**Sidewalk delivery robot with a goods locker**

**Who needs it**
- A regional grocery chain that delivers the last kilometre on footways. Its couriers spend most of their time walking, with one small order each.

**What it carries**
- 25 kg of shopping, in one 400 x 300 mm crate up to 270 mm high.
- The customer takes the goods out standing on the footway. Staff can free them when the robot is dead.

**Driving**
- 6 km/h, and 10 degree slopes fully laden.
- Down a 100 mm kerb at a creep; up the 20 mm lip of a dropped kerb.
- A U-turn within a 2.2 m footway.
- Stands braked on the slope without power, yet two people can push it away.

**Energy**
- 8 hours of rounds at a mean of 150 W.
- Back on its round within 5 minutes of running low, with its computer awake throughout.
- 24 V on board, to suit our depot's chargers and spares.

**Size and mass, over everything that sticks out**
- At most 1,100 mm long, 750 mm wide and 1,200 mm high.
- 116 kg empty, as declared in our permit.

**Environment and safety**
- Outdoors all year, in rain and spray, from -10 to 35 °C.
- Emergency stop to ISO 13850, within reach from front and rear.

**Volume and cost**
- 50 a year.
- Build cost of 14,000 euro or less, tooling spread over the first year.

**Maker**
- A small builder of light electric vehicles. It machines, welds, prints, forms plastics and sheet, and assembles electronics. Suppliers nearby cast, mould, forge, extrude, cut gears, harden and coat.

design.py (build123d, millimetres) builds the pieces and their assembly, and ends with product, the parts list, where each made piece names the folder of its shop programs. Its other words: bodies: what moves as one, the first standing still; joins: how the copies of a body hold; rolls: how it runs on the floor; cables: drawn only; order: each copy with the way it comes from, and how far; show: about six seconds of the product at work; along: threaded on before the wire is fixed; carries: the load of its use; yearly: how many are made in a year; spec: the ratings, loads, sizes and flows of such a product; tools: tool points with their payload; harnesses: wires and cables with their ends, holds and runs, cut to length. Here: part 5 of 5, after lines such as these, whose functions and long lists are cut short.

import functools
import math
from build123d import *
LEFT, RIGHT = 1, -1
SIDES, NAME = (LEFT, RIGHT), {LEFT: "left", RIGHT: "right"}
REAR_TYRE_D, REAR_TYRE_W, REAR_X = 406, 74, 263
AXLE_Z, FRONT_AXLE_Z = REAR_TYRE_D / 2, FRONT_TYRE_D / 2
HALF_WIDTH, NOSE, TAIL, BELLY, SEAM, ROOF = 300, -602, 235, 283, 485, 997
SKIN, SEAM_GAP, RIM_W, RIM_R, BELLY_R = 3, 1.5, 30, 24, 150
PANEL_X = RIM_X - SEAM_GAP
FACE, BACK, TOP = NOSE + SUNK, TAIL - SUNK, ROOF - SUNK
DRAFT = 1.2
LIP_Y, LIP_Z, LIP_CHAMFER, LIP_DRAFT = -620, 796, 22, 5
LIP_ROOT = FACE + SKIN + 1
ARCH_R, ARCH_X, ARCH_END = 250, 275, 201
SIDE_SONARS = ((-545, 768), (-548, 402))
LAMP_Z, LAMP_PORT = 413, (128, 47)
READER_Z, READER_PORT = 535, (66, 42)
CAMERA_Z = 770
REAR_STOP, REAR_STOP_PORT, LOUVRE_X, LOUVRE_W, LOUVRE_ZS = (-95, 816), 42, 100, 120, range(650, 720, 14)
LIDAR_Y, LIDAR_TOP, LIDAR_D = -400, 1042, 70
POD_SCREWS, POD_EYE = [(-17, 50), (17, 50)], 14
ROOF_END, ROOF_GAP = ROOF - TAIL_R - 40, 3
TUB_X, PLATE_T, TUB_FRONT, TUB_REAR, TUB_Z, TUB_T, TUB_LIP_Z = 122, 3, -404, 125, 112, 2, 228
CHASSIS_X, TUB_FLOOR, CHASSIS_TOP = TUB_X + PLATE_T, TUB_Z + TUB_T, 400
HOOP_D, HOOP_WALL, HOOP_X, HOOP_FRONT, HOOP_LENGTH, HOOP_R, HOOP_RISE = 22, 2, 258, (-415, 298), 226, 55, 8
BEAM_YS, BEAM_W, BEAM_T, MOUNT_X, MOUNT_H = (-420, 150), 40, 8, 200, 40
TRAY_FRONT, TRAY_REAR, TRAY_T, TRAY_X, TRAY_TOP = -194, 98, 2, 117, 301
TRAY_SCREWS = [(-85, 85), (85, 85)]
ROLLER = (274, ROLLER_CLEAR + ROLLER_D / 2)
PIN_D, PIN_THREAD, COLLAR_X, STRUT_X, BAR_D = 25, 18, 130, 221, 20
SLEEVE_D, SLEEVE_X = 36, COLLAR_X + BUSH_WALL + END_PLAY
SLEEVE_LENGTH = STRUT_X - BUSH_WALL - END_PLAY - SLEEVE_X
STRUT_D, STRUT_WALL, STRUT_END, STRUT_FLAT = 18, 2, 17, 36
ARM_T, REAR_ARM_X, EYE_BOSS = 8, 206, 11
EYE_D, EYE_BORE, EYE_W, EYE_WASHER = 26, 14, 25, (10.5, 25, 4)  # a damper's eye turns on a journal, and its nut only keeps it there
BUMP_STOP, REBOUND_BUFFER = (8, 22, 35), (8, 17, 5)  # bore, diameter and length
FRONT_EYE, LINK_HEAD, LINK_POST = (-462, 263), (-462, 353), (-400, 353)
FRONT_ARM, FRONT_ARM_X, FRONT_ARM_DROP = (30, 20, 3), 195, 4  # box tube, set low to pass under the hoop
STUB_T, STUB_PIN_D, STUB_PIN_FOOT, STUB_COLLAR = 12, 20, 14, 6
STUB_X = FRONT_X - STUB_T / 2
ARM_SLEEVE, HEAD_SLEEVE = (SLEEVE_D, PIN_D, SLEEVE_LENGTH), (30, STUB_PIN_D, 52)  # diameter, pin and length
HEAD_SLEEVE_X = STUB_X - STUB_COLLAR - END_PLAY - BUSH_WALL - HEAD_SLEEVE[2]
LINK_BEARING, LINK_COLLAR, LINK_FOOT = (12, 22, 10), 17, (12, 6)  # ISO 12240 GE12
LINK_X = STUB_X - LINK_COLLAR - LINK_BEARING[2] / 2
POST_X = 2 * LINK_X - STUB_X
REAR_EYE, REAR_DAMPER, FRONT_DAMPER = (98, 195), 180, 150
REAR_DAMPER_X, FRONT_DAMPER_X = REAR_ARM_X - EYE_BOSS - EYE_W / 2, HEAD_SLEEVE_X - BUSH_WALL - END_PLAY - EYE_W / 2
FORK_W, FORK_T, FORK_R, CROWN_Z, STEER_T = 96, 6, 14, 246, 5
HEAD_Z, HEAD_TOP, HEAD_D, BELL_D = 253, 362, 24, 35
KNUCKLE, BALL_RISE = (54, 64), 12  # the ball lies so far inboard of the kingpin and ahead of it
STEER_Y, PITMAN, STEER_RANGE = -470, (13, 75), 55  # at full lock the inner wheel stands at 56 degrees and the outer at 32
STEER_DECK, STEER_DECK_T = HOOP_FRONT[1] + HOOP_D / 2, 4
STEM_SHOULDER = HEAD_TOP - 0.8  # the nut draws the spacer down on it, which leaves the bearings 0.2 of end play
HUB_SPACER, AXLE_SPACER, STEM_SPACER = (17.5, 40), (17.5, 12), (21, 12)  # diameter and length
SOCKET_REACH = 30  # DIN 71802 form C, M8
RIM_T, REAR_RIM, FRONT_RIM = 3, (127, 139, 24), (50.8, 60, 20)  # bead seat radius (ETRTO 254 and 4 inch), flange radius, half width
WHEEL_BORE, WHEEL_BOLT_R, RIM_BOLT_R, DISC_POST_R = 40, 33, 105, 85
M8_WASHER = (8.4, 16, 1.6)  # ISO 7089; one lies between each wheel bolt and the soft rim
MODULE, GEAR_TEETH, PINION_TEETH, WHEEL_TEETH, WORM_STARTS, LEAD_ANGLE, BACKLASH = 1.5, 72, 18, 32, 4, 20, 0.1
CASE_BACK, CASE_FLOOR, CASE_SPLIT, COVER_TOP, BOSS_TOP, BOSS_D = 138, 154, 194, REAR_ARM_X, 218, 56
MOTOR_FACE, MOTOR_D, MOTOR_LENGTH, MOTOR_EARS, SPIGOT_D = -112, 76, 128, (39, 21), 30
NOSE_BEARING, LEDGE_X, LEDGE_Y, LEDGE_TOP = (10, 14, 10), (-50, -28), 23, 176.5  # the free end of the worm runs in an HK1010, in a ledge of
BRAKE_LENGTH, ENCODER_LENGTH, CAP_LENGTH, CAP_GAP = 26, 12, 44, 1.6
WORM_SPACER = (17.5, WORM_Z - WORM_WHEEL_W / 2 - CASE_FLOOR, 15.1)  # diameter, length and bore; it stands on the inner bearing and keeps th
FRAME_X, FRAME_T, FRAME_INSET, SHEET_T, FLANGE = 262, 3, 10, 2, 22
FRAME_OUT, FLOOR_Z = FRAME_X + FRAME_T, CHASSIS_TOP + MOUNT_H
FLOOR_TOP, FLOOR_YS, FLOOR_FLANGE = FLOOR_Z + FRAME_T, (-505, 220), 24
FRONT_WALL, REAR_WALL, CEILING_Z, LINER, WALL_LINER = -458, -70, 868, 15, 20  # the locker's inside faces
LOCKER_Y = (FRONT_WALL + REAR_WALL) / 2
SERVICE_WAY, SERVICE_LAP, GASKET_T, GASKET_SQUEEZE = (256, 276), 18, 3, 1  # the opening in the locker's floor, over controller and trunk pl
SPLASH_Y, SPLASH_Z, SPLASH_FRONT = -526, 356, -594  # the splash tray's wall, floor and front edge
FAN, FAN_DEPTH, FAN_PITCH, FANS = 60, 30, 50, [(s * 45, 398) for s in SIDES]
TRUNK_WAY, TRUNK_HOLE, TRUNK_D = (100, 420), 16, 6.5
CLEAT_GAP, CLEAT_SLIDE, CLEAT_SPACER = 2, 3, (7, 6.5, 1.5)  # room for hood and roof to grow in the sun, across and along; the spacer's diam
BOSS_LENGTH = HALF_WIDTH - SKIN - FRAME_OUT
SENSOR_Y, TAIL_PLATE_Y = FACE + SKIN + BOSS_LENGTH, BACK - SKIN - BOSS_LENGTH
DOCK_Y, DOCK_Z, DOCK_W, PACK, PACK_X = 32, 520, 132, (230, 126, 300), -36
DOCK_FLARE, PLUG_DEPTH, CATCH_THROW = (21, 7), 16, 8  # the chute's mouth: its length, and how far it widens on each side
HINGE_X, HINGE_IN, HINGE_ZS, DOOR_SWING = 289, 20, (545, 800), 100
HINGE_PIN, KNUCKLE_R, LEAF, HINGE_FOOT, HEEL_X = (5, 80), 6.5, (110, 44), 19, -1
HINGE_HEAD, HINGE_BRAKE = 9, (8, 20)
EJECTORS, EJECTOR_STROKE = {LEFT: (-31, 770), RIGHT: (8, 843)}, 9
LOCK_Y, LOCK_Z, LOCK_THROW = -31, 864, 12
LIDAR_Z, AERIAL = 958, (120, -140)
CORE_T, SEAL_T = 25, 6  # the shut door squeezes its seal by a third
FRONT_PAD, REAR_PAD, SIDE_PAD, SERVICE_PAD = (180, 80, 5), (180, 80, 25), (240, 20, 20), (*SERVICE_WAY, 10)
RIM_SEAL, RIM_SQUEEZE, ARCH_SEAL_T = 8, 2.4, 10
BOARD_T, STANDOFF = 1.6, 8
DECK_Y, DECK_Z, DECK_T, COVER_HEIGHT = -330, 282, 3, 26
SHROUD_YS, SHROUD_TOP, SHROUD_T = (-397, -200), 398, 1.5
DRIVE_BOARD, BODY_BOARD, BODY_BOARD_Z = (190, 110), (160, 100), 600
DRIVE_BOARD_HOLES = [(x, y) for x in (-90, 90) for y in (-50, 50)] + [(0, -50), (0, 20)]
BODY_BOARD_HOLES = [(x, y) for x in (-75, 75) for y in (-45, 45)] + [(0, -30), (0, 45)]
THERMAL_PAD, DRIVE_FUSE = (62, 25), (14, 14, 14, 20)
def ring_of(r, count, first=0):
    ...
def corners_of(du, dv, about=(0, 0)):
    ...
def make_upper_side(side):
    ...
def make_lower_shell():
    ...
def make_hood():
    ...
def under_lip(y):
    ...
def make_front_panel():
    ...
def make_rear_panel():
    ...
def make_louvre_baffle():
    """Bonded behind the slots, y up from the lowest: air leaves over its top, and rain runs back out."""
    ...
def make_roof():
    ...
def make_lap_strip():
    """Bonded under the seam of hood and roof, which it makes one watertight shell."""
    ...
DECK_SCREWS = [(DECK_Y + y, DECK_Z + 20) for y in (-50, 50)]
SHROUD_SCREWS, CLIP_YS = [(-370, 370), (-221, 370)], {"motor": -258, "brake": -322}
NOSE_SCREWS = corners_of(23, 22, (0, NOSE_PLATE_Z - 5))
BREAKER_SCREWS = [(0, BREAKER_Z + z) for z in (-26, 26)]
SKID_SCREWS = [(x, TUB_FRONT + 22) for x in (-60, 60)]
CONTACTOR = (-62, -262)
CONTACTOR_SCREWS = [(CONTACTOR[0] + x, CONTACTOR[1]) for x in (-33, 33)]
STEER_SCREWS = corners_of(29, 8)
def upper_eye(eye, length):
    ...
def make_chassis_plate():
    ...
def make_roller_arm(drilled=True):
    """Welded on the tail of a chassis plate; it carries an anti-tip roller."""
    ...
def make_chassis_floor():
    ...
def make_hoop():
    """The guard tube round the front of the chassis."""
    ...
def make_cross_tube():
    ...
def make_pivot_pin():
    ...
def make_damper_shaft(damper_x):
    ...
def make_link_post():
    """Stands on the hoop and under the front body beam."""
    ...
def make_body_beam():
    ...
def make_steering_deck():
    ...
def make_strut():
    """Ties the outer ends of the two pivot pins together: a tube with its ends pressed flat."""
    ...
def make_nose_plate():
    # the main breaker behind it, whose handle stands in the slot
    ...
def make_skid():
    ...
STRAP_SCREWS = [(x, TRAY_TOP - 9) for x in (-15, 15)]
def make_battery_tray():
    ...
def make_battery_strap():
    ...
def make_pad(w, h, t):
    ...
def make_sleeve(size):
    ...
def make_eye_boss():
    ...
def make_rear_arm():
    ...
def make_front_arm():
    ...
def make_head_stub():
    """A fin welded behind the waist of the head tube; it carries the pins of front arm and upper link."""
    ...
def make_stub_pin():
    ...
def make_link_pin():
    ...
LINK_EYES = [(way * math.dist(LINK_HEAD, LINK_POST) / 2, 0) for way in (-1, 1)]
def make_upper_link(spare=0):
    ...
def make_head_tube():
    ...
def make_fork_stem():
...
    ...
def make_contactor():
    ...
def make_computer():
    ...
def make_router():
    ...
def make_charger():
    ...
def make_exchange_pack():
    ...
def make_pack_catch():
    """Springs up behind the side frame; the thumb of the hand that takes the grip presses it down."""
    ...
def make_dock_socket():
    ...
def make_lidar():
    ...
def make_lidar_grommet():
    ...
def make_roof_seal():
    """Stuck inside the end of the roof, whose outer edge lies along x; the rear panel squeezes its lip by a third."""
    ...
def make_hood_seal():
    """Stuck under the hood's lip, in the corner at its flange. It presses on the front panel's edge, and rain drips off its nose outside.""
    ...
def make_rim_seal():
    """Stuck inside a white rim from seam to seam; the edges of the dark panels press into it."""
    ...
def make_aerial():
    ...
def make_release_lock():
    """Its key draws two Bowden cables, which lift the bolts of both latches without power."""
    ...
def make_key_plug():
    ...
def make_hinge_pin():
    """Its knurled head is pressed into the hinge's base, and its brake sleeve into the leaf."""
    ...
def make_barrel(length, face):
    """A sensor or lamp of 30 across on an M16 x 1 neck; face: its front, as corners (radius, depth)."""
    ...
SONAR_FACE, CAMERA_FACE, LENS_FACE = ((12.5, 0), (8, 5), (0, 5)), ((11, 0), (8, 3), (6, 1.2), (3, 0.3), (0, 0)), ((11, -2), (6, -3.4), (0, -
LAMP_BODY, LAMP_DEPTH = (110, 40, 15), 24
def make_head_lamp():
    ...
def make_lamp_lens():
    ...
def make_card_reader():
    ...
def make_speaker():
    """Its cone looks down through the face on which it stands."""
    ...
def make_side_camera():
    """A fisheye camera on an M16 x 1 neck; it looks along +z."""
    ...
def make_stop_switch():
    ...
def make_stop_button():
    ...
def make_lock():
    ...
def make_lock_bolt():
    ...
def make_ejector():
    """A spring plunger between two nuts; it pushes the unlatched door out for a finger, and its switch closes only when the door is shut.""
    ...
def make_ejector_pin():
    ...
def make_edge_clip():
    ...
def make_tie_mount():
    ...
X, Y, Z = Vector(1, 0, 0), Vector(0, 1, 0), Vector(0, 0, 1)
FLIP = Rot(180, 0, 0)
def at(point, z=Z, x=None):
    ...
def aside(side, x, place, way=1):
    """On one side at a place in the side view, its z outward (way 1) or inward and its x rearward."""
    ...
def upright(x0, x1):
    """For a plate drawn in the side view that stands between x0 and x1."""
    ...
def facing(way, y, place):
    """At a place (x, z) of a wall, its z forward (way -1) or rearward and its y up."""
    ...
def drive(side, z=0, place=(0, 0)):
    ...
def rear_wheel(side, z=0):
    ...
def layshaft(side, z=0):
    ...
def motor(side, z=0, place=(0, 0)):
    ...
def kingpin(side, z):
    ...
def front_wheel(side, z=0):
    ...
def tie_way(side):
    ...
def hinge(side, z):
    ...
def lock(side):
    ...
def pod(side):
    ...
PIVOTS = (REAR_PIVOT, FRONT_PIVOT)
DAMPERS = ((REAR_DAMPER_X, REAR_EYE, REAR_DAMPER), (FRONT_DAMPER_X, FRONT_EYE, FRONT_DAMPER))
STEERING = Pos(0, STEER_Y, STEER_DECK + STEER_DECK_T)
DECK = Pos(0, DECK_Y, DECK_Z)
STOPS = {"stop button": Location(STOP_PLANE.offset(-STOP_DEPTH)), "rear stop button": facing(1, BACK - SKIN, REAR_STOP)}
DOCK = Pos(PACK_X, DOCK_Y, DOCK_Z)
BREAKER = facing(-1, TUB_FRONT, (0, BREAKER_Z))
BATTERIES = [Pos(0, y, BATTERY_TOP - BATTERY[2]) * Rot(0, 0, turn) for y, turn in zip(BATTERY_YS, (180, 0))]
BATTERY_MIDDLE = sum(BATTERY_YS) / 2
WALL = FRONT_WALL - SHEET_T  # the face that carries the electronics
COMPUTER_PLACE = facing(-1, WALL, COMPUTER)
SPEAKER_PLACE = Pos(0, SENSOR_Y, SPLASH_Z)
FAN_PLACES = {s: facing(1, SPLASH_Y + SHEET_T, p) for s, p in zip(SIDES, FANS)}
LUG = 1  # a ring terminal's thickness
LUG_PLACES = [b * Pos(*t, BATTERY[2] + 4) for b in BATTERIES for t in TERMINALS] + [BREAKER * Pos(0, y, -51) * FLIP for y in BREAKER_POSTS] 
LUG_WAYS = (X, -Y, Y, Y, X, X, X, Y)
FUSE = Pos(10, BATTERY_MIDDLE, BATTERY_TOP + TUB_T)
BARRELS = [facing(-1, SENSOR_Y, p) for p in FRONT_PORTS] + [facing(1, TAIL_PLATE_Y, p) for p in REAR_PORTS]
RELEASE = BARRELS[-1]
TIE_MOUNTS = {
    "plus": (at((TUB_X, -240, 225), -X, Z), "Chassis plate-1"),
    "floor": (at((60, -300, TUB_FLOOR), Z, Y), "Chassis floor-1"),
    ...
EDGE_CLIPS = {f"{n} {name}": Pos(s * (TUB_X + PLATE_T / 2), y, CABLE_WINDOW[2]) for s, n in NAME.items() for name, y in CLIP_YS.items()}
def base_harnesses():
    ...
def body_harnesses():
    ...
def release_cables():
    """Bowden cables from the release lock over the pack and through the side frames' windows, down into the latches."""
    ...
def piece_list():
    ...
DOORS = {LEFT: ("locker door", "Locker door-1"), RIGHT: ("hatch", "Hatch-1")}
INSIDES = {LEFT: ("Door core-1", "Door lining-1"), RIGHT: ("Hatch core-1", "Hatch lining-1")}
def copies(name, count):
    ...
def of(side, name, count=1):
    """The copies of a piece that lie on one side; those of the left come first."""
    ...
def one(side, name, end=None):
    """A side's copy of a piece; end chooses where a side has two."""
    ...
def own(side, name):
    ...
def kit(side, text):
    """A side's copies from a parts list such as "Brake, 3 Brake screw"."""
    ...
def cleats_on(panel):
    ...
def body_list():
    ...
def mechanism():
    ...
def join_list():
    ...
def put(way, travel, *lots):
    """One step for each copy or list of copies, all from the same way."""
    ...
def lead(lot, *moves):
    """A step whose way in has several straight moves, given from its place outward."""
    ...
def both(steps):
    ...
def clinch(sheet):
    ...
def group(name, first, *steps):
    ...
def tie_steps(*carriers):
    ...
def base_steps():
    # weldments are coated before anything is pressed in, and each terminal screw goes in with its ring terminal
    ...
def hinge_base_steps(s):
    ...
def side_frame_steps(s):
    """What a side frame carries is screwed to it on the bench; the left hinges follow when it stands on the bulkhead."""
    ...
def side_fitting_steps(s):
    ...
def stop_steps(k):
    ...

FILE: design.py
def body_steps():
    frame = [
        *group("front bulkhead", "Front bulkhead-1", clinch("Front bulkhead-1"), tie_steps("Front bulkhead-1")), *group("ceiling", "Ceiling-1", clinch("Ceiling-1")),
        *group("dock", "Pack dock-1", clinch("Pack dock-1"), put(Z, 80, ["Dock socket-1", "Charger-1"], copies("Charger screw", 2)), put(-Z, 15, copies("Dock socket screw", 2))),
        *group("lidar", "Roof stand-1", put(Z, 20, "Lidar-1"), put(-Z, 15, copies("Lidar screw", 3))),
        *group("aerial", "Roof stand-2", put(Z, 20, "GNSS aerial-1"), put(-Z, 15, copies("Aerial screw", 3))),
        *group("front carrier", "Front carrier-1", tie_steps("Front carrier-1"), put(-Y, 30, ["Head lamp-1", "Head lamp lens-1"], ["Card reader-1", "Camera-1", *copies("Front sonar", 2)]), put(Y, 30, copies("Carrier screw", 4) + copies("Carrier nut", 3))),
        *group("splash tray", "Splash tray-1", clinch("Splash tray-1"), put(Y, 45, [*copies("Fan", 2), "Trunk grommet-1"], copies("Fan screw", len(FAN_SCREWS))), put(-Y, 80, "Speaker-1"), put(-Z, 15, copies("Speaker screw", 2))),
        *group("stop rail", "Stop rail-1", clinch("Stop rail-1"), stop_steps(2)),
        *group("tail carrier", "Tail carrier-1", clinch("Tail carrier-1"), put(Y, 30, ["Camera-2", *copies("Tail lamp", 2)], ["Release lock-1", "Key plug-1"]), put(-Y, 30, copies("Carrier nut", len(BARRELS))[3:])),
        *group("lower shell", "Lower shell-1", both(lambda s: put(X * -s, 40, of(s, "Shell boss", len(SHELL_BOSSES)), one(s, "Arch seal")))),
        *group("body", "Body floor-1", clinch("Body floor-1"), tie_steps("Body floor-1"), put(-Z, 20, "@splash tray"), put(Z, 40, "@front bulkhead", "Rear bulkhead-1", copies("Foot rivet", len(FOOT_RIVETS + SPLASH_RIVETS)), "@ceiling"),
               side_frame_steps(LEFT), hinge_base_steps(LEFT), put(-Y, 30, ["Body board-1", "Computer-1"], copies("Body board screw", 6) + copies("Computer screw", 4)),
               put(-Y, 80, "@front carrier"), put(-X, 30, "@dock", "@tail carrier", "@stop rail", "Pack guide-1"), put(Z, 30, copies("Roof bow", 2)), side_frame_steps(RIGHT),
               both(lambda s: put(X * s, 15, of(s, "Floor rivet", len(FLOOR_RIVETS)) + of(s, "Side rivet", len(SIDE_RIVETS)))),
               put(Z, 130, "@lidar", "@aerial", "Router-1", copies("Ceiling screw", len(CEILING_SCREWS))), put(-Z, 220, "@lower shell"),
               both(side_fitting_steps),
               tie_steps("Rear bulkhead-1", "Ceiling-1", "Left side frame-1", "Right side frame-1")),
        *put(Z, 200, "@body"), *lead([one(s, "Body mount screw", 0) for s in SIDES], Z * 120, X * 600), *lead([one(s, "Body mount screw", 1) for s in SIDES], Z * 25, Y * 120),
        *group("service cover", "Service cover-1", put(-Z, 10, "Service gasket-1"), put(Z, 10, "Service pad-1")), *lead("@service cover", Z * 120, X * 600), *lead(copies("Service screw", len(SERVICE_SCREWS)), Z * 120, X * 600),
        *put(Y, 30, "Front liner-1"), *put(-Y, 30, "Wall liner-1"), *put(X, 30, "Side liner-1"), *put(-Z, 30, "Ceiling liner-1"), *put(X, 40, "Door seal-1"), *put(-X, 40, "Hatch seal-1"),
        {"put": ["Exchange pack-1", "Pack catch-1"], "from": list(-X), "travel": 280, "aside": {"Pack catch-1": [0, 0, -CATCH_THROW]}},
    ]
    cleated = lambda panel: [step for k, cleat in enumerate(cleats_on(panel)) for step in put((0, *(2 * cleat_places()[panel])[k][1]), 15, cleat)]
    return frame + [
        *group("front panel", "Front panel-1", put(Y, 20, copies("Front boss", 4) + copies("Port ring", 3) + ["Lamp bezel-1", "Reader pocket-1"])), *put(-Y, 70, "@front panel"), *lead(copies("Front panel screw", 4), Y * 200, Z * 70, X * 600),
        *lead(copies("Liner plug", len(FRONT_BOSSES)), Y * 80, Z * 70, X * 600), *put(Z, 30, "Floor liner-1"), *lead("Cargo tub-1", Z * 70, X * 600),
        *both(door_steps),
        *group("roof", "Roof-1", put(-Z, 20, "Lap strip-1"), cleated("Roof"), put(-Y, 10, "Roof seal-1"), put(Z, 10, "Lidar grommet-1")),
        *group("hood", "Hood-1", cleated("Hood"), put(-Z, 40, "@roof"), put(-Z, 15, "Hood seal-1"), stop_steps(1)), *put(Z, 280, "@hood"),
        *both(lambda s: put(X * s, 45, of(s, "Cleat spacer", len(CLEATS)), of(s, "Cleat screw", len(CLEATS)))), *both(side_skin_steps),
        *group("rear panel", "Rear panel-1", put(-Y, 15, copies("Port ring", len(BARRELS))[3:] + copies("Louvre baffle", 2))), *put(Y, 70, "@rear panel", copies("Rear panel screw", 2) + copies("Rail screw", len(RAIL_SCREWS))),
    ]


def door_steps(s):
    out, (door, skin) = X * s, DOORS[s]
    return [*group(door, skin, put(-out, 40, kit(s, "2 Hinge leaf, Keeper"), *INSIDES[s])),
            {"put": [f"@{door}"], "from": list(out), "travel": 60, "aside": {one(s, "Lock bolt"): [0, 0, LOCK_THROW]}},
            *(step for k in range(2) for step in lead([one(s, "Hinge pin", k), one(s, "Hinge brake", k)], Z * 90, Y * -s * 30, out * 40))]


def side_skin_steps(s):
    out, n = X * s, NAME[s]
    return [*group(f"{n} pod", one(s, "Camera pod"), put(-Z, 20, one(s, "Side camera")), lead(one(s, "Pod nut"), Z * 14, out * -40)),
            *group(f"{n} side", own(s, "side"), put(-out, 40, kit(s, "Side boss, 6 Side stud, Rim seal")), put(out, 20, f"@{n} pod"), put(-out, 20, of(s, "Pod screw", 2))),
            *lead(f"@{n} side", Z * STUD_DROP, out * 80), *put(Y, 60, one(s, "Side screw"))]


if __name__ == "__main__":
    once = functools.cache(lambda make, *sizes: make(*sizes))
    cap, button, hexbolt, tapping = (functools.partial(make_screw, standard) for standard in ("ISO4762", "ISO7380", "ISO4017", "TAPPING"))
    strut_middle = [(a + b) / 2 for a, b in zip(*PIVOTS)]
    strut_way = (0, *(b - a for a, b in zip(*PIVOTS)))
    knuckle = math.degrees(math.atan2(*KNUCKLE))
    links = [aside(s, LINK_X, p, way) for s in SIDES for p, way in ((LINK_POST, 1), (LINK_HEAD, -1))]
    eyes = [aside(s, x, upper_eye(eye, rise), way) for s in SIDES for x, eye, length in DAMPERS for rise, way in ((0, -1), (length, 1))]
    boots = [at(place.position, Plane(place).z_dir, way) for place, way in zip(LUG_PLACES, LUG_WAYS)]
    core_x, cover_z = HALF_WIDTH - SKIN - CORE_T, FLOOR_TOP + GASKET_T - GASKET_SQUEEZE
    assembly = Compound(children=[
        Location() * make_chassis_floor(),  # Chassis floor-1
        *[upright(s * TUB_X, s * CHASSIS_X) * once(make_chassis_plate) for s in SIDES],  # Chassis plate
        *[upright(s * CHASSIS_X, s * (CHASSIS_X + ARM_T)) * once(make_roller_arm) for s in SIDES],  # Roller arm
        *[aside(s, CHASSIS_X + ARM_T, ROLLER) * make_roller() for s in SIDES],  # Anti-tip roller
        *[aside(s, CHASSIS_X + ARM_T + EYE_W, ROLLER) * make_shoulder_screw() for s in SIDES],  # Roller screw
        Pos(0, *HOOP_FRONT) * Rot(HOOP_RISE, 0, 0) * make_hoop(),  # Hoop-1
        Pos(0, STEER_Y, STEER_DECK) * make_steering_deck(),  # Steering deck-1
        *[aside(1, 0, p) * once(make_cross_tube) for p in PIVOTS],  # Cross tube
        *[aside(s, 0, p) * once(make_pivot_pin) for s in SIDES for p in PIVOTS],  # Pivot pin
        aside(1, 0, upper_eye(REAR_EYE, REAR_DAMPER)) * make_damper_shaft(REAR_DAMPER_X),  # Rear damper bar-1
        aside(1, 0, upper_eye(FRONT_EYE, FRONT_DAMPER)) * make_damper_shaft(FRONT_DAMPER_X),  # Front damper bar-1
        *[Pos(0, y, CHASSIS_TOP) * once(make_body_beam) for y in BEAM_YS],  # Body beam
        *[upright(s * POST_X, s * (POST_X - ARM_T)) * once(make_link_post) for s in SIDES],  # Link post
        Location() * make_nose_plate(),  # Nose plate-1
        *[facing(1, TUB_FRONT + TUB_T, p) * make_clinch_nut(4) for p in NOSE_SCREWS],  # Nose plate nut
        *[facing(-1, TUB_FRONT - TUB_T, p) * button(4, 8) for p in NOSE_SCREWS],  # Nose plate screw
        Location() * make_skid(),  # Skid-1
        *[Pos(*p, TUB_FLOOR) * make_clinch_nut(6) for p in SKID_SCREWS],  # Skid nut
        *[Pos(*p, TUB_Z - TUB_T) * FLIP * button(6, 12) for p in SKID_SCREWS],  # Skid screw
        BREAKER * make_breaker(),  # Main breaker-1
        *[facing(-1, TUB_FRONT - TUB_T, p) * button(3, 6) for p in BREAKER_SCREWS],  # Breaker screw
        Pos(*CONTACTOR, TUB_FLOOR) * make_contactor(),  # Contactor-1
        *[Pos(*p, TUB_Z) * FLIP * make_clinch_nut(5) for p in CONTACTOR_SCREWS],  # Contactor nut
        *[Pos(*p, TUB_FLOOR + 2) * button(5, 8) for p in CONTACTOR_SCREWS],  # Contactor screw
        Location() * make_battery_tray(),  # Battery tray-1
        *[Pos(*p, TUB_FLOOR + TRAY_T) * make_clinch_nut(6) for p in TRAY_SCREWS],  # Tray nut
        *[Pos(*p, TUB_Z) * FLIP * button(6, 12) for p in TRAY_SCREWS],  # Tray screw
        *[place * make_battery() for place in BATTERIES],  # Battery
        facing(1, TRAY_FRONT + TRAY_T, (0, 175)) * make_pad(*FRONT_PAD),  # Front tray pad-1
        facing(-1, TRAY_REAR - TRAY_T, (0, 175)) * make_pad(*REAR_PAD),  # Rear tray pad-1
        *[aside(s, TRAY_X + 1 - TRAY_T, (BATTERY_MIDDLE, TUB_FLOOR + 14), -1) * once(make_pad, *SIDE_PAD) for s in SIDES],  # Side tray pad
        FUSE * make_battery_fuse(),  # Battery fuse-1
        Location() * make_battery_strap(),  # Battery strap-1
        *[facing(w, y + w * (TRAY_T + TUB_T), p) * make_clinch_nut(5) for w, y in ((1, TRAY_FRONT), (-1, TRAY_REAR)) for p in STRAP_SCREWS],  # Strap nut
        *[facing(-w, y, p) * button(5, 8) for w, y in ((1, TRAY_FRONT), (-1, TRAY_REAR)) for p in STRAP_SCREWS],  # Strap screw
        *[place * Pos(0, 0, LUG) * button(6, 8) for place in LUG_PLACES],  # Terminal screw
        *[place * make_terminal_boot(16) for place in boots[:4]],  # Battery boot
        *[place * make_terminal_boot(12) for place in boots[4:]],  # Terminal boot
        DECK * make_controller_plate(),  # Controller plate-1
        *[aside(s, TUB_X - DECK_T, p, -1) * make_clinch_nut(5) for s in SIDES for p in DECK_SCREWS],  # Controller nut
        *[aside(s, CHASSIS_X, p) * button(5, 10) for s in SIDES for p in DECK_SCREWS],  # Controller screw
        *[DECK * Pos(*p) * make_ring(3, 4.2, STANDOFF) for p in DRIVE_BOARD_HOLES],  # Drive board standoff
        *[DECK * Pos(s * THERMAL_PAD[0], THERMAL_PAD[1], DECK_T) * once(make_pad, 50, 18, STANDOFF - DECK_T + 1) for s in SIDES],  # Thermal pad
        DECK * Pos(0, 0, STANDOFF) * make_board(DRIVE_BOARD, DRIVE_BOARD_HOLES),  # Drive board-1
        *[DECK * Pos(*p, STANDOFF + BOARD_T) * button(3, 6) for p in DRIVE_BOARD_HOLES],  # Drive board screw
        DECK * Pos(0, 0, DECK_T) * make_controller_cover(),  # Controller cover-1

        *[DECK * Pos(*p) * FLIP * tapping(4.2, 16) for p in COVER_POSTS],  # Controller cover screw
        Location() * make_controller_shroud(),  # Controller shroud-1
        *[aside(s, TUB_X - SHROUD_T, p, -1) * make_clinch_nut(5) for s in SIDES for p in SHROUD_SCREWS],  # Shroud nut
        *[aside(s, CHASSIS_X, p) * button(5, 10) for s in SIDES for p in SHROUD_SCREWS],  # Shroud screw
        *[Pos(*p, CHASSIS_TOP) * make_round((0, -10), (4, -10), (4, 0), (20, 0), (17, MOUNT_H / 2, 30), (20, MOUNT_H), (4, MOUNT_H), (4, MOUNT_H - 11), (0, MOUNT_H - 11)) for p in MOUNTS],  # Body mount

        *[aside(s, SLEEVE_X, p) * once(make_sleeve, ARM_SLEEVE) for s in SIDES for p in PIVOTS],  # Arm sleeve
        *[aside(s, x, p, w) * make_bush(PIN_D) for s in SIDES for p in PIVOTS for x, w in ((SLEEVE_X, 1), (SLEEVE_X + SLEEVE_LENGTH, -1))],  # Arm bush
        *[at((s * (STRUT_X + STRUT_WALL), *strut_middle), X, strut_way) * once(make_strut) for s in SIDES],  # Strut
        *[aside(s, STRUT_X + 2 * STRUT_WALL, p) * make_nut(10) for s in SIDES for p in PIVOTS],  # Pivot nut
        *[Pos(0, 0, AXLE_Z) * upright(s * REAR_ARM_X, s * (REAR_ARM_X + ARM_T)) * once(make_rear_arm) for s in SIDES],  # Rear arm
        *[Pos(s * FRONT_ARM_X) * once(make_front_arm) for s in SIDES],  # Front arm
        *[aside(s, HEAD_SLEEVE_X, FRONT_EYE) * once(make_sleeve, HEAD_SLEEVE) for s in SIDES],  # Head sleeve
        *[aside(s, HEAD_SLEEVE_X + x, FRONT_EYE, w) * make_bush(STUB_PIN_D) for s in SIDES for x, w in ((0, 1), (HEAD_SLEEVE[2], -1))],  # Head bush
        *[aside(s, STUB_X, FRONT_EYE, -1) * once(make_stub_pin) for s in SIDES],  # Stub pin
        *[aside(s, LINK_X - ARM_T / 2, LINK_HEAD) * Pos(*LINK_EYES[1]) * once(make_upper_link) for s in SIDES],  # Upper link
        *[place * make_link_bearing(False) for place in links],  # Link bearing outer ring
        *[place * make_link_bearing(True) for place in links],  # Link bearing inner ring
        *[place * Pos(0, 0, -LINK_BEARING[2] / 2 - LINK_COLLAR) * once(make_link_pin) for place in links],  # Link pin
        *[place * Pos(0, 0, LINK_BEARING[2] / 2) * make_ring(10.5, 20, 2) for place in links],  # Link washer
        *[place * Pos(0, 0, LINK_BEARING[2] / 2 + 2) * make_nut(10) for place in links],  # Link nut
        *[aside(s, REAR_ARM_X, REAR_EYE, -1) * once(make_eye_boss) for s in SIDES],  # Eye boss
        *[Pos(s * REAR_DAMPER_X, *REAR_EYE) * make_damper_body(REAR_STROKE) for s in SIDES],  # Rear damper
        *[Pos(s * REAR_DAMPER_X, *REAR_EYE) * make_damper_rod(REAR_STROKE, REAR_DAMPER) for s in SIDES],  # Rear damper rod
        *[Pos(s * REAR_DAMPER_X, *upper_eye(REAR_EYE, SPRING_SEAT)) * make_ring(29, 38, REAR_DAMPER - 2 * SPRING_SEAT) for s in SIDES],  # Rear spring
        *[Pos(s * REAR_DAMPER_X, *upper_eye(REAR_EYE, REAR_DAMPER - SPRING_SEAT)) * FLIP * make_ring(*BUMP_STOP) for s in SIDES],  # Rear bump stop
        *[Pos(s * REAR_DAMPER_X, *upper_eye(REAR_EYE, SPRING_SEAT - REAR_STROKE[0] + PISTON)) * make_ring(*REBOUND_BUFFER) for s in SIDES],  # Rear rebound buffer
        *[Pos(s * FRONT_DAMPER_X, *FRONT_EYE) * make_damper_body(FRONT_STROKE) for s in SIDES],  # Front damper
        *[Pos(s * FRONT_DAMPER_X, *FRONT_EYE) * make_damper_rod(FRONT_STROKE, FRONT_DAMPER) for s in SIDES],  # Front damper rod
        *[Pos(s * FRONT_DAMPER_X, *upper_eye(FRONT_EYE, SPRING_SEAT)) * make_ring(28, 38, FRONT_DAMPER - 2 * SPRING_SEAT) for s in SIDES],  # Front spring
        *[Pos(s * FRONT_DAMPER_X, *upper_eye(FRONT_EYE, FRONT_DAMPER - SPRING_SEAT)) * FLIP * make_ring(*BUMP_STOP) for s in SIDES],  # Bump stop
        *[Pos(s * FRONT_DAMPER_X, *upper_eye(FRONT_EYE, SPRING_SEAT - FRONT_STROKE[0] + PISTON)) * make_ring(*REBOUND_BUFFER) for s in SIDES],  # Front rebound buffer
        *[place * Pos(0, 0, EYE_W / 2) * make_ring(*EYE_WASHER) for place in eyes],  # Eye washer
        *[place * Pos(0, 0, EYE_W / 2 + EYE_WASHER[2]) * make_nut(10) for place in eyes],  # Eye nut

        drive(LEFT) * make_gear_case(LEFT),  # Left gear case-1
        drive(RIGHT) * make_gear_case(RIGHT),  # Right gear case-1
        drive(LEFT) * make_gear_cover(LEFT),  # Left gear cover-1
        drive(RIGHT) * make_gear_cover(RIGHT),  # Right gear cover-1
        *[drive(s, CASE_SPLIT - 8, p) * make_dowel(5, 16) for s in SIDES for p in CASE_DOWELS],  # Case dowel
        *[drive(s, COVER_TOP - 5.5, p) * cap(5, 16) for s in SIDES for p in COVER_SCREWS],  # Gear cover screw
        *[drive(s, REAR_ARM_X + ARM_T, p) * cap(6, 30) for s in SIDES for p in MOUNT_SCREWS],  # Gear case screw
        *[drive(s, CASE_FLOOR - 12) * make_bearing("6004", False) for s in SIDES],  # Inboard bearing outer ring
        *[drive(s, CASE_FLOOR - 12) * make_bearing("6004", True) for s in SIDES],  # Inboard bearing inner ring
        *[drive(s, CASE_SPLIT) * make_bearing("6005", False) for s in SIDES],  # Output bearing outer ring
        *[drive(s, CASE_SPLIT) * make_bearing("6005", True) for s in SIDES],  # Output bearing inner ring
        *[layshaft(s, z) * make_bearing("6001", False) for s in SIDES for z in (CASE_FLOOR - 8, CASE_SPLIT)],  # Layshaft bearing outer ring
        *[layshaft(s, z) * make_bearing("6001", True) for s in SIDES for z in (CASE_FLOOR - 8, CASE_SPLIT)],  # Layshaft bearing inner ring
        *[drive(s, BOSS_TOP - 7) * make_round((20, 0), (20, 7), (13.5, 7), (12.5, 2), (14, 1), (15, 5), (18, 5), (18, 0)) for s in SIDES],  # Shaft seal
        *[rear_wheel(s) * once(make_output_shaft) for s in SIDES],  # Output shaft
        *[rear_wheel(s) * once(make_output_gear) for s in SIDES],  # Output gear
        *[rear_wheel(s) * once(make_key, "Gear key") for s in SIDES],  # Gear key
        *[rear_wheel(s) * once(make_key, "Hub key") for s in SIDES],  # Hub key
        *[layshaft(s) * once(make_pinion_shaft) for s in SIDES],  # Pinion shaft
        *[layshaft(s) * once(make_worm_wheel) for s in SIDES],  # Worm wheel
        *[layshaft(s) * once(make_key, "Worm wheel key") for s in SIDES],  # Worm wheel key
        *[layshaft(s, CASE_FLOOR) * once(make_spacer, WORM_SPACER) for s in SIDES],  # Worm wheel spacer
        *[motor(s, MOTOR_FACE - LEDGE_X[0] - NOSE_BEARING[2] - 0.5) * make_ring(*NOSE_BEARING) for s in SIDES],  # Worm bearing
        *[motor(s) * make_drive_motor() for s in SIDES],  # Drive motor stator
        *[motor(s) * Rot(0, 0, 180 / WORM_STARTS + s * 180 / PINION_TEETH) * make_armature() for s in SIDES],  # Drive motor worm rotor
        *[motor(s, 8, p) * cap(5, 16) for s in SIDES for p in corners_of(*MOTOR_EARS)],  # Motor screw
        *[motor(s, MOTOR_LENGTH) * make_brake() for s in SIDES],  # Brake
        *[motor(s, MOTOR_LENGTH) * make_brake_boot() for s in SIDES],  # Brake boot
        *[motor(s, MOTOR_LENGTH + BRAKE_LENGTH, p) * cap(4, 35) for s in SIDES for p in BRAKE_SCREWS],  # Brake screw
        *[motor(s, MOTOR_LENGTH + BRAKE_LENGTH) * make_encoder() for s in SIDES],  # Encoder
        *[motor(s, MOTOR_LENGTH + BRAKE_LENGTH + 2, p) * button(3, 6) for s in SIDES for p in ENCODER_SCREWS],  # Encoder screw
        *[motor(s, MOTOR_LENGTH) * once(make_brake_cap) for s in SIDES],  # Brake cap
        *[motor(s, MOTOR_LENGTH + CAP_LENGTH, p) * button(4, 25) for s in SIDES for p in CAP_SCREWS],  # Brake cap screw
        *[rear_wheel(s) * once(make_wheel_hub) for s in SIDES],  # Wheel hub
        *[rear_wheel(s, REAR_X + 2) * make_ring(15, 36, 6) for s in SIDES],  # Hub washer
        *[rear_wheel(s, REAR_X + 8) * make_nut(14) for s in SIDES],  # Hub nut
        *[rear_wheel(s, REAR_X) * turn * once(make_rim_half, REAR_RIM) for s in SIDES for turn in (Rot(0, 180, 0), Location())],  # Rear rim half
        *[rear_wheel(s, REAR_X) * make_rear_tyre() for s in SIDES],  # Rear tyre
        *[rear_wheel(s, REAR_X - RIM_T) * Pos(*p) * FLIP * button(6, 16) for s in SIDES for p in ring_of(RIM_BOLT_R, 6, 30)],  # Rim screw
        *[rear_wheel(s, REAR_X + RIM_T) * Pos(*p) * make_nut(6) for s in SIDES for p in ring_of(RIM_BOLT_R, 6, 30)],  # Rim nut
        *[rear_wheel(s, REAR_X + RIM_T) * Pos(*p) * make_ring(*M8_WASHER) for s in SIDES for p in ring_of(WHEEL_BOLT_R, 4, 45)],  # Wheel washer
        *[rear_wheel(s, REAR_X + RIM_T + M8_WASHER[2]) * Pos(*p) * hexbolt(8, 16) for s in SIDES for p in ring_of(WHEEL_BOLT_R, 4, 45)],  # Wheel bolt
        *[rear_wheel(s, REAR_X) * once(make_wheel_disc) for s in SIDES],  # Wheel disc
        *[rear_wheel(s, REAR_X) * place * once(make_disc_pin) for s in SIDES for place in PolarLocations(DISC_POST_R, 3, 60)],  # Disc pin

        *[upright(s * STUB_X, s * (STUB_X + STUB_T)) * once(make_head_stub) for s in SIDES],  # Head stub
        *[kingpin(s, HEAD_Z) * once(make_head_tube) for s in SIDES],  # Head tube
        *[kingpin(s, z) * make_bearing("3903", False) for s in SIDES for z in (HEAD_Z + 1, HEAD_TOP - 11)],  # Head bearing outer ring
        *[kingpin(s, z) * make_bearing("3903", True) for s in SIDES for z in (HEAD_Z + 1, HEAD_TOP - 11)],  # Head bearing inner ring
        *[kingpin(s, CROWN_Z) * once(make_fork) for s in SIDES],  # Fork
        *[kingpin(s, CROWN_Z) * once(make_fork_stem) for s in SIDES],  # Fork stem
        *[kingpin(s, CROWN_Z) * Rot(0, 0, -90 - s * knuckle) * once(make_steering_arm) for s in SIDES],  # Steering arm
        *[kingpin(s, STEM_SHOULDER) * once(make_spacer, STEM_SPACER) for s in SIDES],  # Stem spacer
        *[kingpin(s, STEM_SHOULDER + STEM_SPACER[1]) * make_nut(12) for s in SIDES],  # Stem nut
        *[front_wheel(s) * once(make_front_hub) for s in SIDES],  # Front hub
        *[front_wheel(s, z) * make_bearing("6201", False) for s in SIDES for z in (-30, 20)],  # Hub bearing outer ring
        *[front_wheel(s, z) * make_bearing("6201", True) for s in SIDES for z in (-30, 20)],  # Hub bearing inner ring
        *[front_wheel(s, -20) * once(make_spacer, HUB_SPACER) for s in SIDES],  # Hub spacer
        *[front_wheel(s, z) * once(make_spacer, AXLE_SPACER) for s in SIDES for z in (-42, 30)],  # Axle spacer
        *[front_wheel(s) * turn * once(make_rim_half, FRONT_RIM) for s in SIDES for turn in (FLIP, Location())],  # Front rim half
        *[front_wheel(s) * make_front_tyre() for s in SIDES],  # Front tyre
        *[front_wheel(s, RIM_T) * Pos(*p) * button(6, 16) for s in SIDES for p in ring_of(WHEEL_BOLT_R, 4)],  # Front rim screw
        *[front_wheel(s, -FORK_W / 2) * FLIP * hexbolt(12, 120) for s in SIDES],  # Axle bolt
        *[front_wheel(s, FORK_W / 2) * make_nut(12) for s in SIDES],  # Axle nut
        STEERING * make_steering_motor(),  # Steering motor-1
        STEERING * make_steering_shaft(),  # Steering shaft-1
        *[STEERING * Pos(*p, -STEER_DECK_T) * FLIP * button(6, 12) for p in STEER_SCREWS],  # Steering motor screw
        Pos(0, STEER_Y, CROWN_Z) * make_pitman_arm(),  # Pitman arm-1
        Pos(0, STEER_Y, CROWN_Z) * make_pitman_hub(),  # Pitman hub-1
        Pos(0, STEER_Y, CROWN_Z - M8_WASHER[2]) * make_ring(*M8_WASHER),  # Pitman washer-1
        Pos(0, STEER_Y, CROWN_Z - M8_WASHER[2]) * FLIP * make_nut(8),  # Pitman nut-1
        *[Pos(p) * make_ball_stud() for s in SIDES for p in ball_points(s)],  # Ball stud
        *[Pos(p.X, p.Y, CROWN_Z) * FLIP * make_nut(8) for s in SIDES for p in ball_points(s)],  # Ball stud nut
        *[at(p, Z, tie_way(s) * w) * make_ball_socket() for s in SIDES for p, w in zip(ball_points(s), (1, -1))],  # Ball socket
        *[at(p + tie_way(s) * w * SOCKET_REACH, tie_way(s) * w) * make_nut(8, True) for s in SIDES for p, w in zip(ball_points(s), (1, -1))],  # Tie rod nut
        *[at(sum(ball_points(s), Vector()) / 2, tie_way(s)) * once(make_tie_rod) for s in SIDES],  # Tie rod

        Location() * make_body_floor(),  # Body floor-1
        *[Pos(*p, FLOOR_Z) * FLIP * make_clinch_nut(4) for p in SERVICE_SCREWS],  # Service nut
        Pos(0, 0, cover_z - GASKET_T) * make_service_gasket(),  # Service gasket-1
        Pos(0, 0, cover_z) * make_service_cover(),  # Service cover-1
        Pos(0, LOCKER_Y, cover_z + SHEET_T) * make_pad(*SERVICE_PAD),  # Service pad-1
        *[Pos(*p, cover_z + SHEET_T) * button(4, 10) for p in SERVICE_SCREWS],  # Service screw
        Location() * make_splash_tray(),  # Splash tray-1
        facing(1, SPLASH_Y + SHEET_T, TRUNK_WAY) * make_trunk_grommet(),  # Trunk grommet-1
        *[place * make_fan() for place in FAN_PLACES.values()],  # Fan
        *[facing(-1, SPLASH_Y, p) * make_clinch_nut(4) for p in FAN_SCREWS],  # Fan nut
        *[facing(1, SPLASH_Y + SHEET_T + FAN_DEPTH, p) * cap(4, 35) for p in FAN_SCREWS],  # Fan screw
        Location() * make_side_frame(LEFT),  # Left side frame-1
        Location() * make_side_frame(RIGHT),  # Right side frame-1
        Location() * make_bulkhead(FRONT_WALL),  # Front bulkhead-1
        Location() * make_bulkhead(REAR_WALL),  # Rear bulkhead-1
        Location() * make_ceiling(),  # Ceiling-1
        Location() * make_front_carrier(),  # Front carrier-1
        Location() * make_tail_carrier(),  # Tail carrier-1
        *[facing(-1, TAIL_PLATE_Y - SHEET_T, p) * make_clinch_nut(4) for p in TONGUE_SCREWS],  # Tail nut
        Location() * make_stop_rail(),  # Stop rail-1
        *[facing(-1, BACK - SKIN - SHEET_T, p) * make_clinch_nut(5) for p in RAIL_SCREWS],  # Rail nut
        *[facing(1, BACK, p) * button(5, 8) for p in RAIL_SCREWS],  # Rail screw
        Location() * make_pack_dock(),  # Pack dock-1
        *[Pos(0, y, 0) * once(make_roof_bow) for y in BOW_YS],  # Roof bow
        Pos(0, *GUIDE) * Rot(0, 180, 0) * once(make_roof_bow),  # Pack guide-1
        *[aside(s, FRAME_OUT, p) * make_rivet(2 * FRAME_T) for s in SIDES for p in FLOOR_RIVETS],  # Floor rivet
        *[aside(s, FRAME_OUT, p) * make_rivet(FRAME_T + SHEET_T) for s in SIDES for p in SIDE_RIVETS],  # Side rivet
        *[Pos(*p, z) * make_rivet(FRAME_T + SHEET_T) for z, places in ((FLOOR_TOP + SHEET_T, FOOT_RIVETS), (FLOOR_TOP, SPLASH_RIVETS)) for p in places],  # Foot rivet
        *[Pos(*p, FLOOR_TOP) * button(8, 12) for p in MOUNTS],  # Body mount screw
        Pos(0, 0, FLOOR_TOP) * make_floor_liner(),  # Floor liner-1
        Pos(0, 0, CEILING_Z - LINER) * make_ceiling_liner(),  # Ceiling liner-1
        facing(-1, LINER_YS[0], (0, 0)) * make_front_liner(),  # Front liner-1
        facing(-1, REAR_WALL, (0, 0)) * make_wall_liner(),  # Wall liner-1
        upright(-LINER_X, 0) * make_side_liner(),  # Side liner-1
        *[facing(1, LINER_YS[0], p) * make_liner_plug() for p in FRONT_BOSSES],  # Liner plug
        Pos((FRAME_X + LINER - LINER_X) / 2, LOCKER_Y, FLOOR_TOP + LINER) * make_cargo_tub(),  # Cargo tub-1
        *[facing(-1, FRONT_WALL, (u, BODY_BOARD_Z + v)) * make_ring(3, 4.2, STANDOFF) for u, v in BODY_BOARD_HOLES],  # Body board standoff
        facing(-1, FRONT_WALL - STANDOFF, (0, BODY_BOARD_Z)) * make_board(BODY_BOARD, BODY_BOARD_HOLES),  # Body board-1
        *[facing(-1, FRONT_WALL - STANDOFF - BOARD_T, (u, BODY_BOARD_Z + v)) * button(3, 6) for u, v in BODY_BOARD_HOLES],  # Body board screw
        COMPUTER_PLACE * make_computer(),  # Computer-1
        *[facing(1, FRONT_WALL, p) * make_clinch_nut(4) for p in COMPUTER_SCREWS],  # Computer nut
        *[facing(-1, WALL - 2, p) * button(4, 8) for p in COMPUTER_SCREWS],  # Computer screw
        Pos(*ROUTER, CEILING_Z + SHEET_T) * make_router(),  # Router-1
        *[Pos(x, y - LIDAR_Y) * once(make_roof_stand) for x, y in ((0, LIDAR_Y), AERIAL)],  # Roof stand
        Pos(*AERIAL, LIDAR_Z) * make_aerial(),  # GNSS aerial-1
        *[Pos(*AERIAL) * Pos(*p, LIDAR_Z - SHEET_T) * FLIP * button(4, 8) for p in LIDAR_SCREWS],  # Aerial screw
        *[Pos(*p, CEILING_Z) * FLIP * make_clinch_nut(4) for p in CEILING_SCREWS],  # Ceiling nut
        *[Pos(*p, CEILING_Z + 2 * SHEET_T) * button(4, 8) for p in CEILING_SCREWS],  # Ceiling screw
        Pos(0, LIDAR_Y, LIDAR_Z) * make_lidar(),  # Lidar-1
        *[Pos(x, LIDAR_Y + y, LIDAR_Z - SHEET_T) * FLIP * button(4, 8) for x, y in LIDAR_SCREWS],  # Lidar screw
        DOCK * make_exchange_pack(),  # Exchange pack-1
        DOCK * make_pack_catch(),  # Pack catch-1
        DOCK * make_dock_socket(),  # Dock socket-1
        *[Pos(*p, DOCK_Z - SHEET_T) * FLIP * button(4, 8) for p in SOCKET_SCREWS],  # Dock socket screw
        Pos(CHARGER_X, DOCK_Y, DOCK_Z) * make_charger(),  # Charger-1
        *[Pos(*p, DOCK_Z - SHEET_T) * FLIP * make_clinch_nut(4) for p in CHARGER_SCREWS],  # Charger nut
        *[Pos(*p, DOCK_Z + 2) * button(4, 8) for p in CHARGER_SCREWS],  # Charger screw
        *[place * make_barrel(31, SONAR_FACE) for place in BARRELS[:2]],  # Front sonar
        *[aside(s, FRAME_OUT, SIDE_SONARS[0]) * make_barrel(31, SONAR_FACE) for s in SIDES],  # High sonar
        *[aside(s, FRAME_OUT, SIDE_SONARS[1]) * make_barrel(27, SONAR_FACE) for s in SIDES],  # Low sonar
        *[place * make_barrel(33, CAMERA_FACE) for place in BARRELS[2::3]],  # Camera
        *[place * make_barrel(33, LENS_FACE) for place in BARRELS[3:5]],  # Tail lamp
        RELEASE * make_release_lock(),  # Release lock-1
        RELEASE * make_key_plug(),  # Key plug-1
        *[place * Pos(0, 0, -SHEET_T) * FLIP * make_nut(16, True) for place in BARRELS],  # Carrier nut
        *[aside(s, FRAME_X, p, -1) * Rot(0, 0, 30) * make_nut(16, True) for s in SIDES for p in SIDE_SONARS],  # Side nut
        facing(-1, SENSOR_Y, (0, LAMP_Z)) * make_head_lamp(),  # Head lamp-1
        facing(-1, SENSOR_Y - LAMP_DEPTH, (0, LAMP_Z)) * make_lamp_lens(),  # Head lamp lens-1
        facing(-1, SENSOR_Y, (0, READER_Z)) * make_card_reader(),  # Card reader-1
        *[facing(1, SENSOR_Y + SHEET_T, p) * button(4, 8) for p in LAMP_SCREWS + READER_SCREWS],  # Carrier screw
        SPEAKER_PLACE * make_speaker(),  # Speaker-1
        *[SPEAKER_PLACE * Pos(*p, -SHEET_T) * FLIP * button(4, 8) for p in SPEAKER_SCREWS],  # Speaker screw
        *[lock(s) * make_lock() for s in SIDES],  # Lock
        *[lock(s) * make_lock_bolt() for s in SIDES],  # Lock bolt
        *[aside(s, FRAME_X, p, -1) * button(4, 8) for s in SIDES for p in LOCK_SCREWS],  # Lock screw
        *[aside(s, FRAME_OUT, EJECTORS[s]) * make_ejector() for s in SIDES],  # Ejector
        *[aside(s, FRAME_OUT, EJECTORS[s]) * make_ejector_pin() for s in SIDES],  # Ejector pin
        *[aside(s, x, EJECTORS[s], w) * make_nut(12, True) for s in SIDES for x, w in ((FRAME_OUT, 1), (FRAME_X, -1))],  # Ejector nut
        *[place * make_tie_mount() for place, on in TIE_MOUNTS.values()],  # Tie mount
        *[place * make_edge_clip() for place in EDGE_CLIPS.values()],  # Edge clip

        Location() * make_lower_shell(),  # Lower shell-1
        Location() * make_upper_side(LEFT),  # Left side-1
        Location() * make_upper_side(RIGHT),  # Right side-1
        Location() * make_hood(),  # Hood-1
        Location() * make_roof(),  # Roof-1
        Location() * make_lap_strip(),  # Lap strip-1
        Pos(0, LIP_ROOT, under_lip(LIP_ROOT)) * Rot(-LIP_DRAFT, 0, 0) * make_hood_seal(),  # Hood seal-1
        facing(1, BACK, (0, ROOF_END)) * make_roof_seal(),  # Roof seal-1
        *[upright(s * (PANEL_X - RIM_SQUEEZE), s * (PANEL_X - RIM_SQUEEZE + RIM_SEAL)) * once(make_rim_seal) for s in SIDES],  # Rim seal

        *[Pos(s * FRAME_OUT, 0, AXLE_Z + ARCH_R + 1 + ARCH_SEAL_T / 2) * Rot(0, 90 - s * 90, 0) * once(make_arch_seal) for s in SIDES],  # Arch seal
        Pos(0, LIDAR_Y, TOP) * make_lidar_grommet(),  # Lidar grommet-1
        Location() * make_front_panel(),  # Front panel-1
        Location() * make_rear_panel(),  # Rear panel-1
        *[at((s * FRAME_OUT, *p), X * s, Y * -s) * once(make_skin_boss, DRAFT) for s in SIDES for p in SHELL_BOSSES],  # Shell boss
        *[aside(s, FRAME_X, p, -1) * tapping(4.2, 16) for s in SIDES for p in SHELL_BOSSES],  # Shell screw
        *[aside(s, FRAME_OUT, p) * once(make_side_stud) for s in SIDES for p in SIDE_STUDS[s]],  # Side stud
        *[aside(s, HALF_WIDTH - SKIN, (TAIL_PLATE_Y, CAMERA_Z)) * once(make_side_boss) for s in SIDES],  # Side boss
        *[facing(1, TAIL_PLATE_Y + TONGUE[0], p) * button(4, 12) for p in TONGUE_SCREWS],  # Side screw
        *[facing(-1, SENSOR_Y, p) * once(make_skin_boss) for p in FRONT_BOSSES],  # Front boss
        *[facing(1, SENSOR_Y + SHEET_T, p) * tapping(4.2, 16) for p in FRONT_BOSSES],  # Front panel screw
        *[at((s * (FRAME_X - CLEAT_GAP), *p), (0, *inward), X * s) * once(make_cleat) for s in SIDES for p, inward in CLEATS],  # Cleat
        *[aside(s, FRAME_X - CLEAT_GAP, p) * make_cleat_spacer() for s in SIDES for p in CLEAT_SCREWS],  # Cleat spacer
        *[aside(s, FRAME_X - CLEAT_GAP + sum(CLEAT_SPACER[1:]), p) * tapping(4.2, 22) for s in SIDES for p in CLEAT_SCREWS],  # Cleat screw
        *[at((s * FRAME_X, BACK - SKIN, TAIL_CLEAT_Z), -Y, X * s) * once(make_tail_cleat) for s in SIDES],  # Tail cleat
        *[aside(s, FRAME_OUT, TAIL_CLEAT_SCREW) * tapping(4.2, 16) for s in SIDES],  # Tail cleat screw
        *[facing(1, BACK, p) * tapping(4.2, 16) for p in REAR_PANEL_SCREWS],  # Rear panel screw
        *[facing(1, BACK - SKIN, (s * LOUVRE_X, LOUVRE_ZS[0])) * once(make_louvre_baffle) for s in SIDES],  # Louvre baffle
        *[place * Pos(0, 0, BOSS_LENGTH + SKIN) * once(make_port_ring) for place in BARRELS],  # Port ring
        facing(-1, FACE + SKIN, (0, LAMP_Z)) * make_lamp_bezel(),  # Lamp bezel-1
        facing(-1, FACE + SKIN, (0, READER_Z)) * make_reader_pocket(),  # Reader pocket-1
        *[place * make_stop_switch() for place in STOPS.values()],  # Emergency stop switch
        *[place * make_stop_button() for place in STOPS.values()],  # Emergency stop button
        *[place * Pos(0, 0, -wall - 6) * make_ring(22, 29, 6) for place, wall in zip(STOPS.values(), (SKIN, SHEET_T))],  # Stop ring nut
        *[pod(s) * once(make_camera_pod) for s in SIDES],  # Camera pod
        *[pod(s) * Pos(0, 0, POD_EYE) * Rot(90, 0, 0) * make_side_camera() for s in SIDES],  # Side camera
        *[pod(s) * Pos(0, 3, POD_EYE) * Rot(-90, 0, 0) * make_nut(16, True) for s in SIDES],  # Pod nut
        *[pod(s) * Pos(*p, -SKIN) * FLIP * tapping(4.2, 16) for s in SIDES for p in POD_SCREWS],  # Pod screw
        Location() * make_door_skin(LEFT),  # Locker door-1
        Location() * make_door_skin(RIGHT),  # Hatch-1
        upright(core_x, HALF_WIDTH) * make_door_core(LEFT),  # Door core-1
        upright(SKIN - HALF_WIDTH, 0) * make_door_core(RIGHT),  # Hatch core-1
        upright(core_x - SKIN, HALF_WIDTH) * make_door_lining(LEFT),  # Door lining-1
        upright(-core_x, 0) * make_door_lining(RIGHT),  # Hatch lining-1
        upright(FRAME_OUT, HALF_WIDTH) * make_door_seal(LEFT),  # Door seal-1
        upright(-FRAME_OUT - SEAL_T, 0) * make_door_seal(RIGHT),  # Hatch seal-1
        *[hinge(s, z) * once(make_hinge_base) for s in SIDES for z in HINGE_ZS],  # Hinge base
        *[hinge(s, z) * once(make_hinge_leaf) for s in SIDES for z in HINGE_ZS],  # Hinge leaf
        *[hinge(s, z) * make_hinge_pin() for s in SIDES for z in HINGE_ZS],  # Hinge pin
        *[hinge(s, z + LEAF[1] / 2 - HINGE_BRAKE[1]) * make_ring(HINGE_PIN[0], *HINGE_BRAKE) for s in SIDES for z in HINGE_ZS],  # Hinge brake
        *[aside(s, FRAME_X - SHEET_T * (s == LEFT), p, -1) * tapping(4.2, 16) for s in SIDES for p in hinge_screws(s)],  # Hinge screw
        *[lock(s) * once(make_keeper) for s in SIDES],  # Keeper
    ])

product = {
    "name": "Sidewalk delivery robot",
    "yearly": 50,
    "pieces": piece_list(),
    "bodies": body_list(),
    "joins": join_list(),
    **mechanism(),
    "rolls": {"along": [0, -1, 0], "wheels": [[f"{n} {end} wheel", one(s, f"{end.title()} tyre")] for s, n in NAME.items() for end in ("rear", "front")]},
    "harnesses": base_harnesses() + body_harnesses(),
    "cables": release_cables(),
    "order": base_steps() + body_steps(),
    "tools": [{"on": "Body floor-1", "at": [0, (FRONT_WALL + REAR_WALL) / 2, FLOOR_TOP], "payload_kg": 25}],
    "carries": [{"on": ["Body floor-1"], "newtons": 250}],
    "spec": {"grams": 116000, "volts": 24, "watts": 150, "run_hours": 8, "use": "outdoor, vehicle"},  # watts: the mean over a round, estimated
    "show": [{"move": {"roll": 700}, "seconds": 1.6},
             {"move": {"steering": -STEER_RANGE}, "seconds": 0.5}, {"move": {"steering": STEER_RANGE}, "seconds": 0.9}, {"move": {"steering": 0}, "seconds": 0.5},
             {"move": {"locker door bolt": LOCK_THROW, "hatch bolt": LOCK_THROW}, "light": True, "seconds": 0.3},
             {"move": {"locker door": DOOR_SWING, "hatch": DOOR_SWING}, "seconds": 1},
             {"move": {"pack catch": CATCH_THROW}, "seconds": 0.2}, {"move": {"pack": 110}, "seconds": 0.5}, {"move": {"pack": 0}, "seconds": 0.5}, {"move": {"pack catch": 0}, "seconds": 0.2},
             {"move": {"locker door": 0, "hatch": 0}, "seconds": 1},
             {"move": {"locker door bolt": 0, "hatch bolt": 0}, "seconds": 0.3}],
}
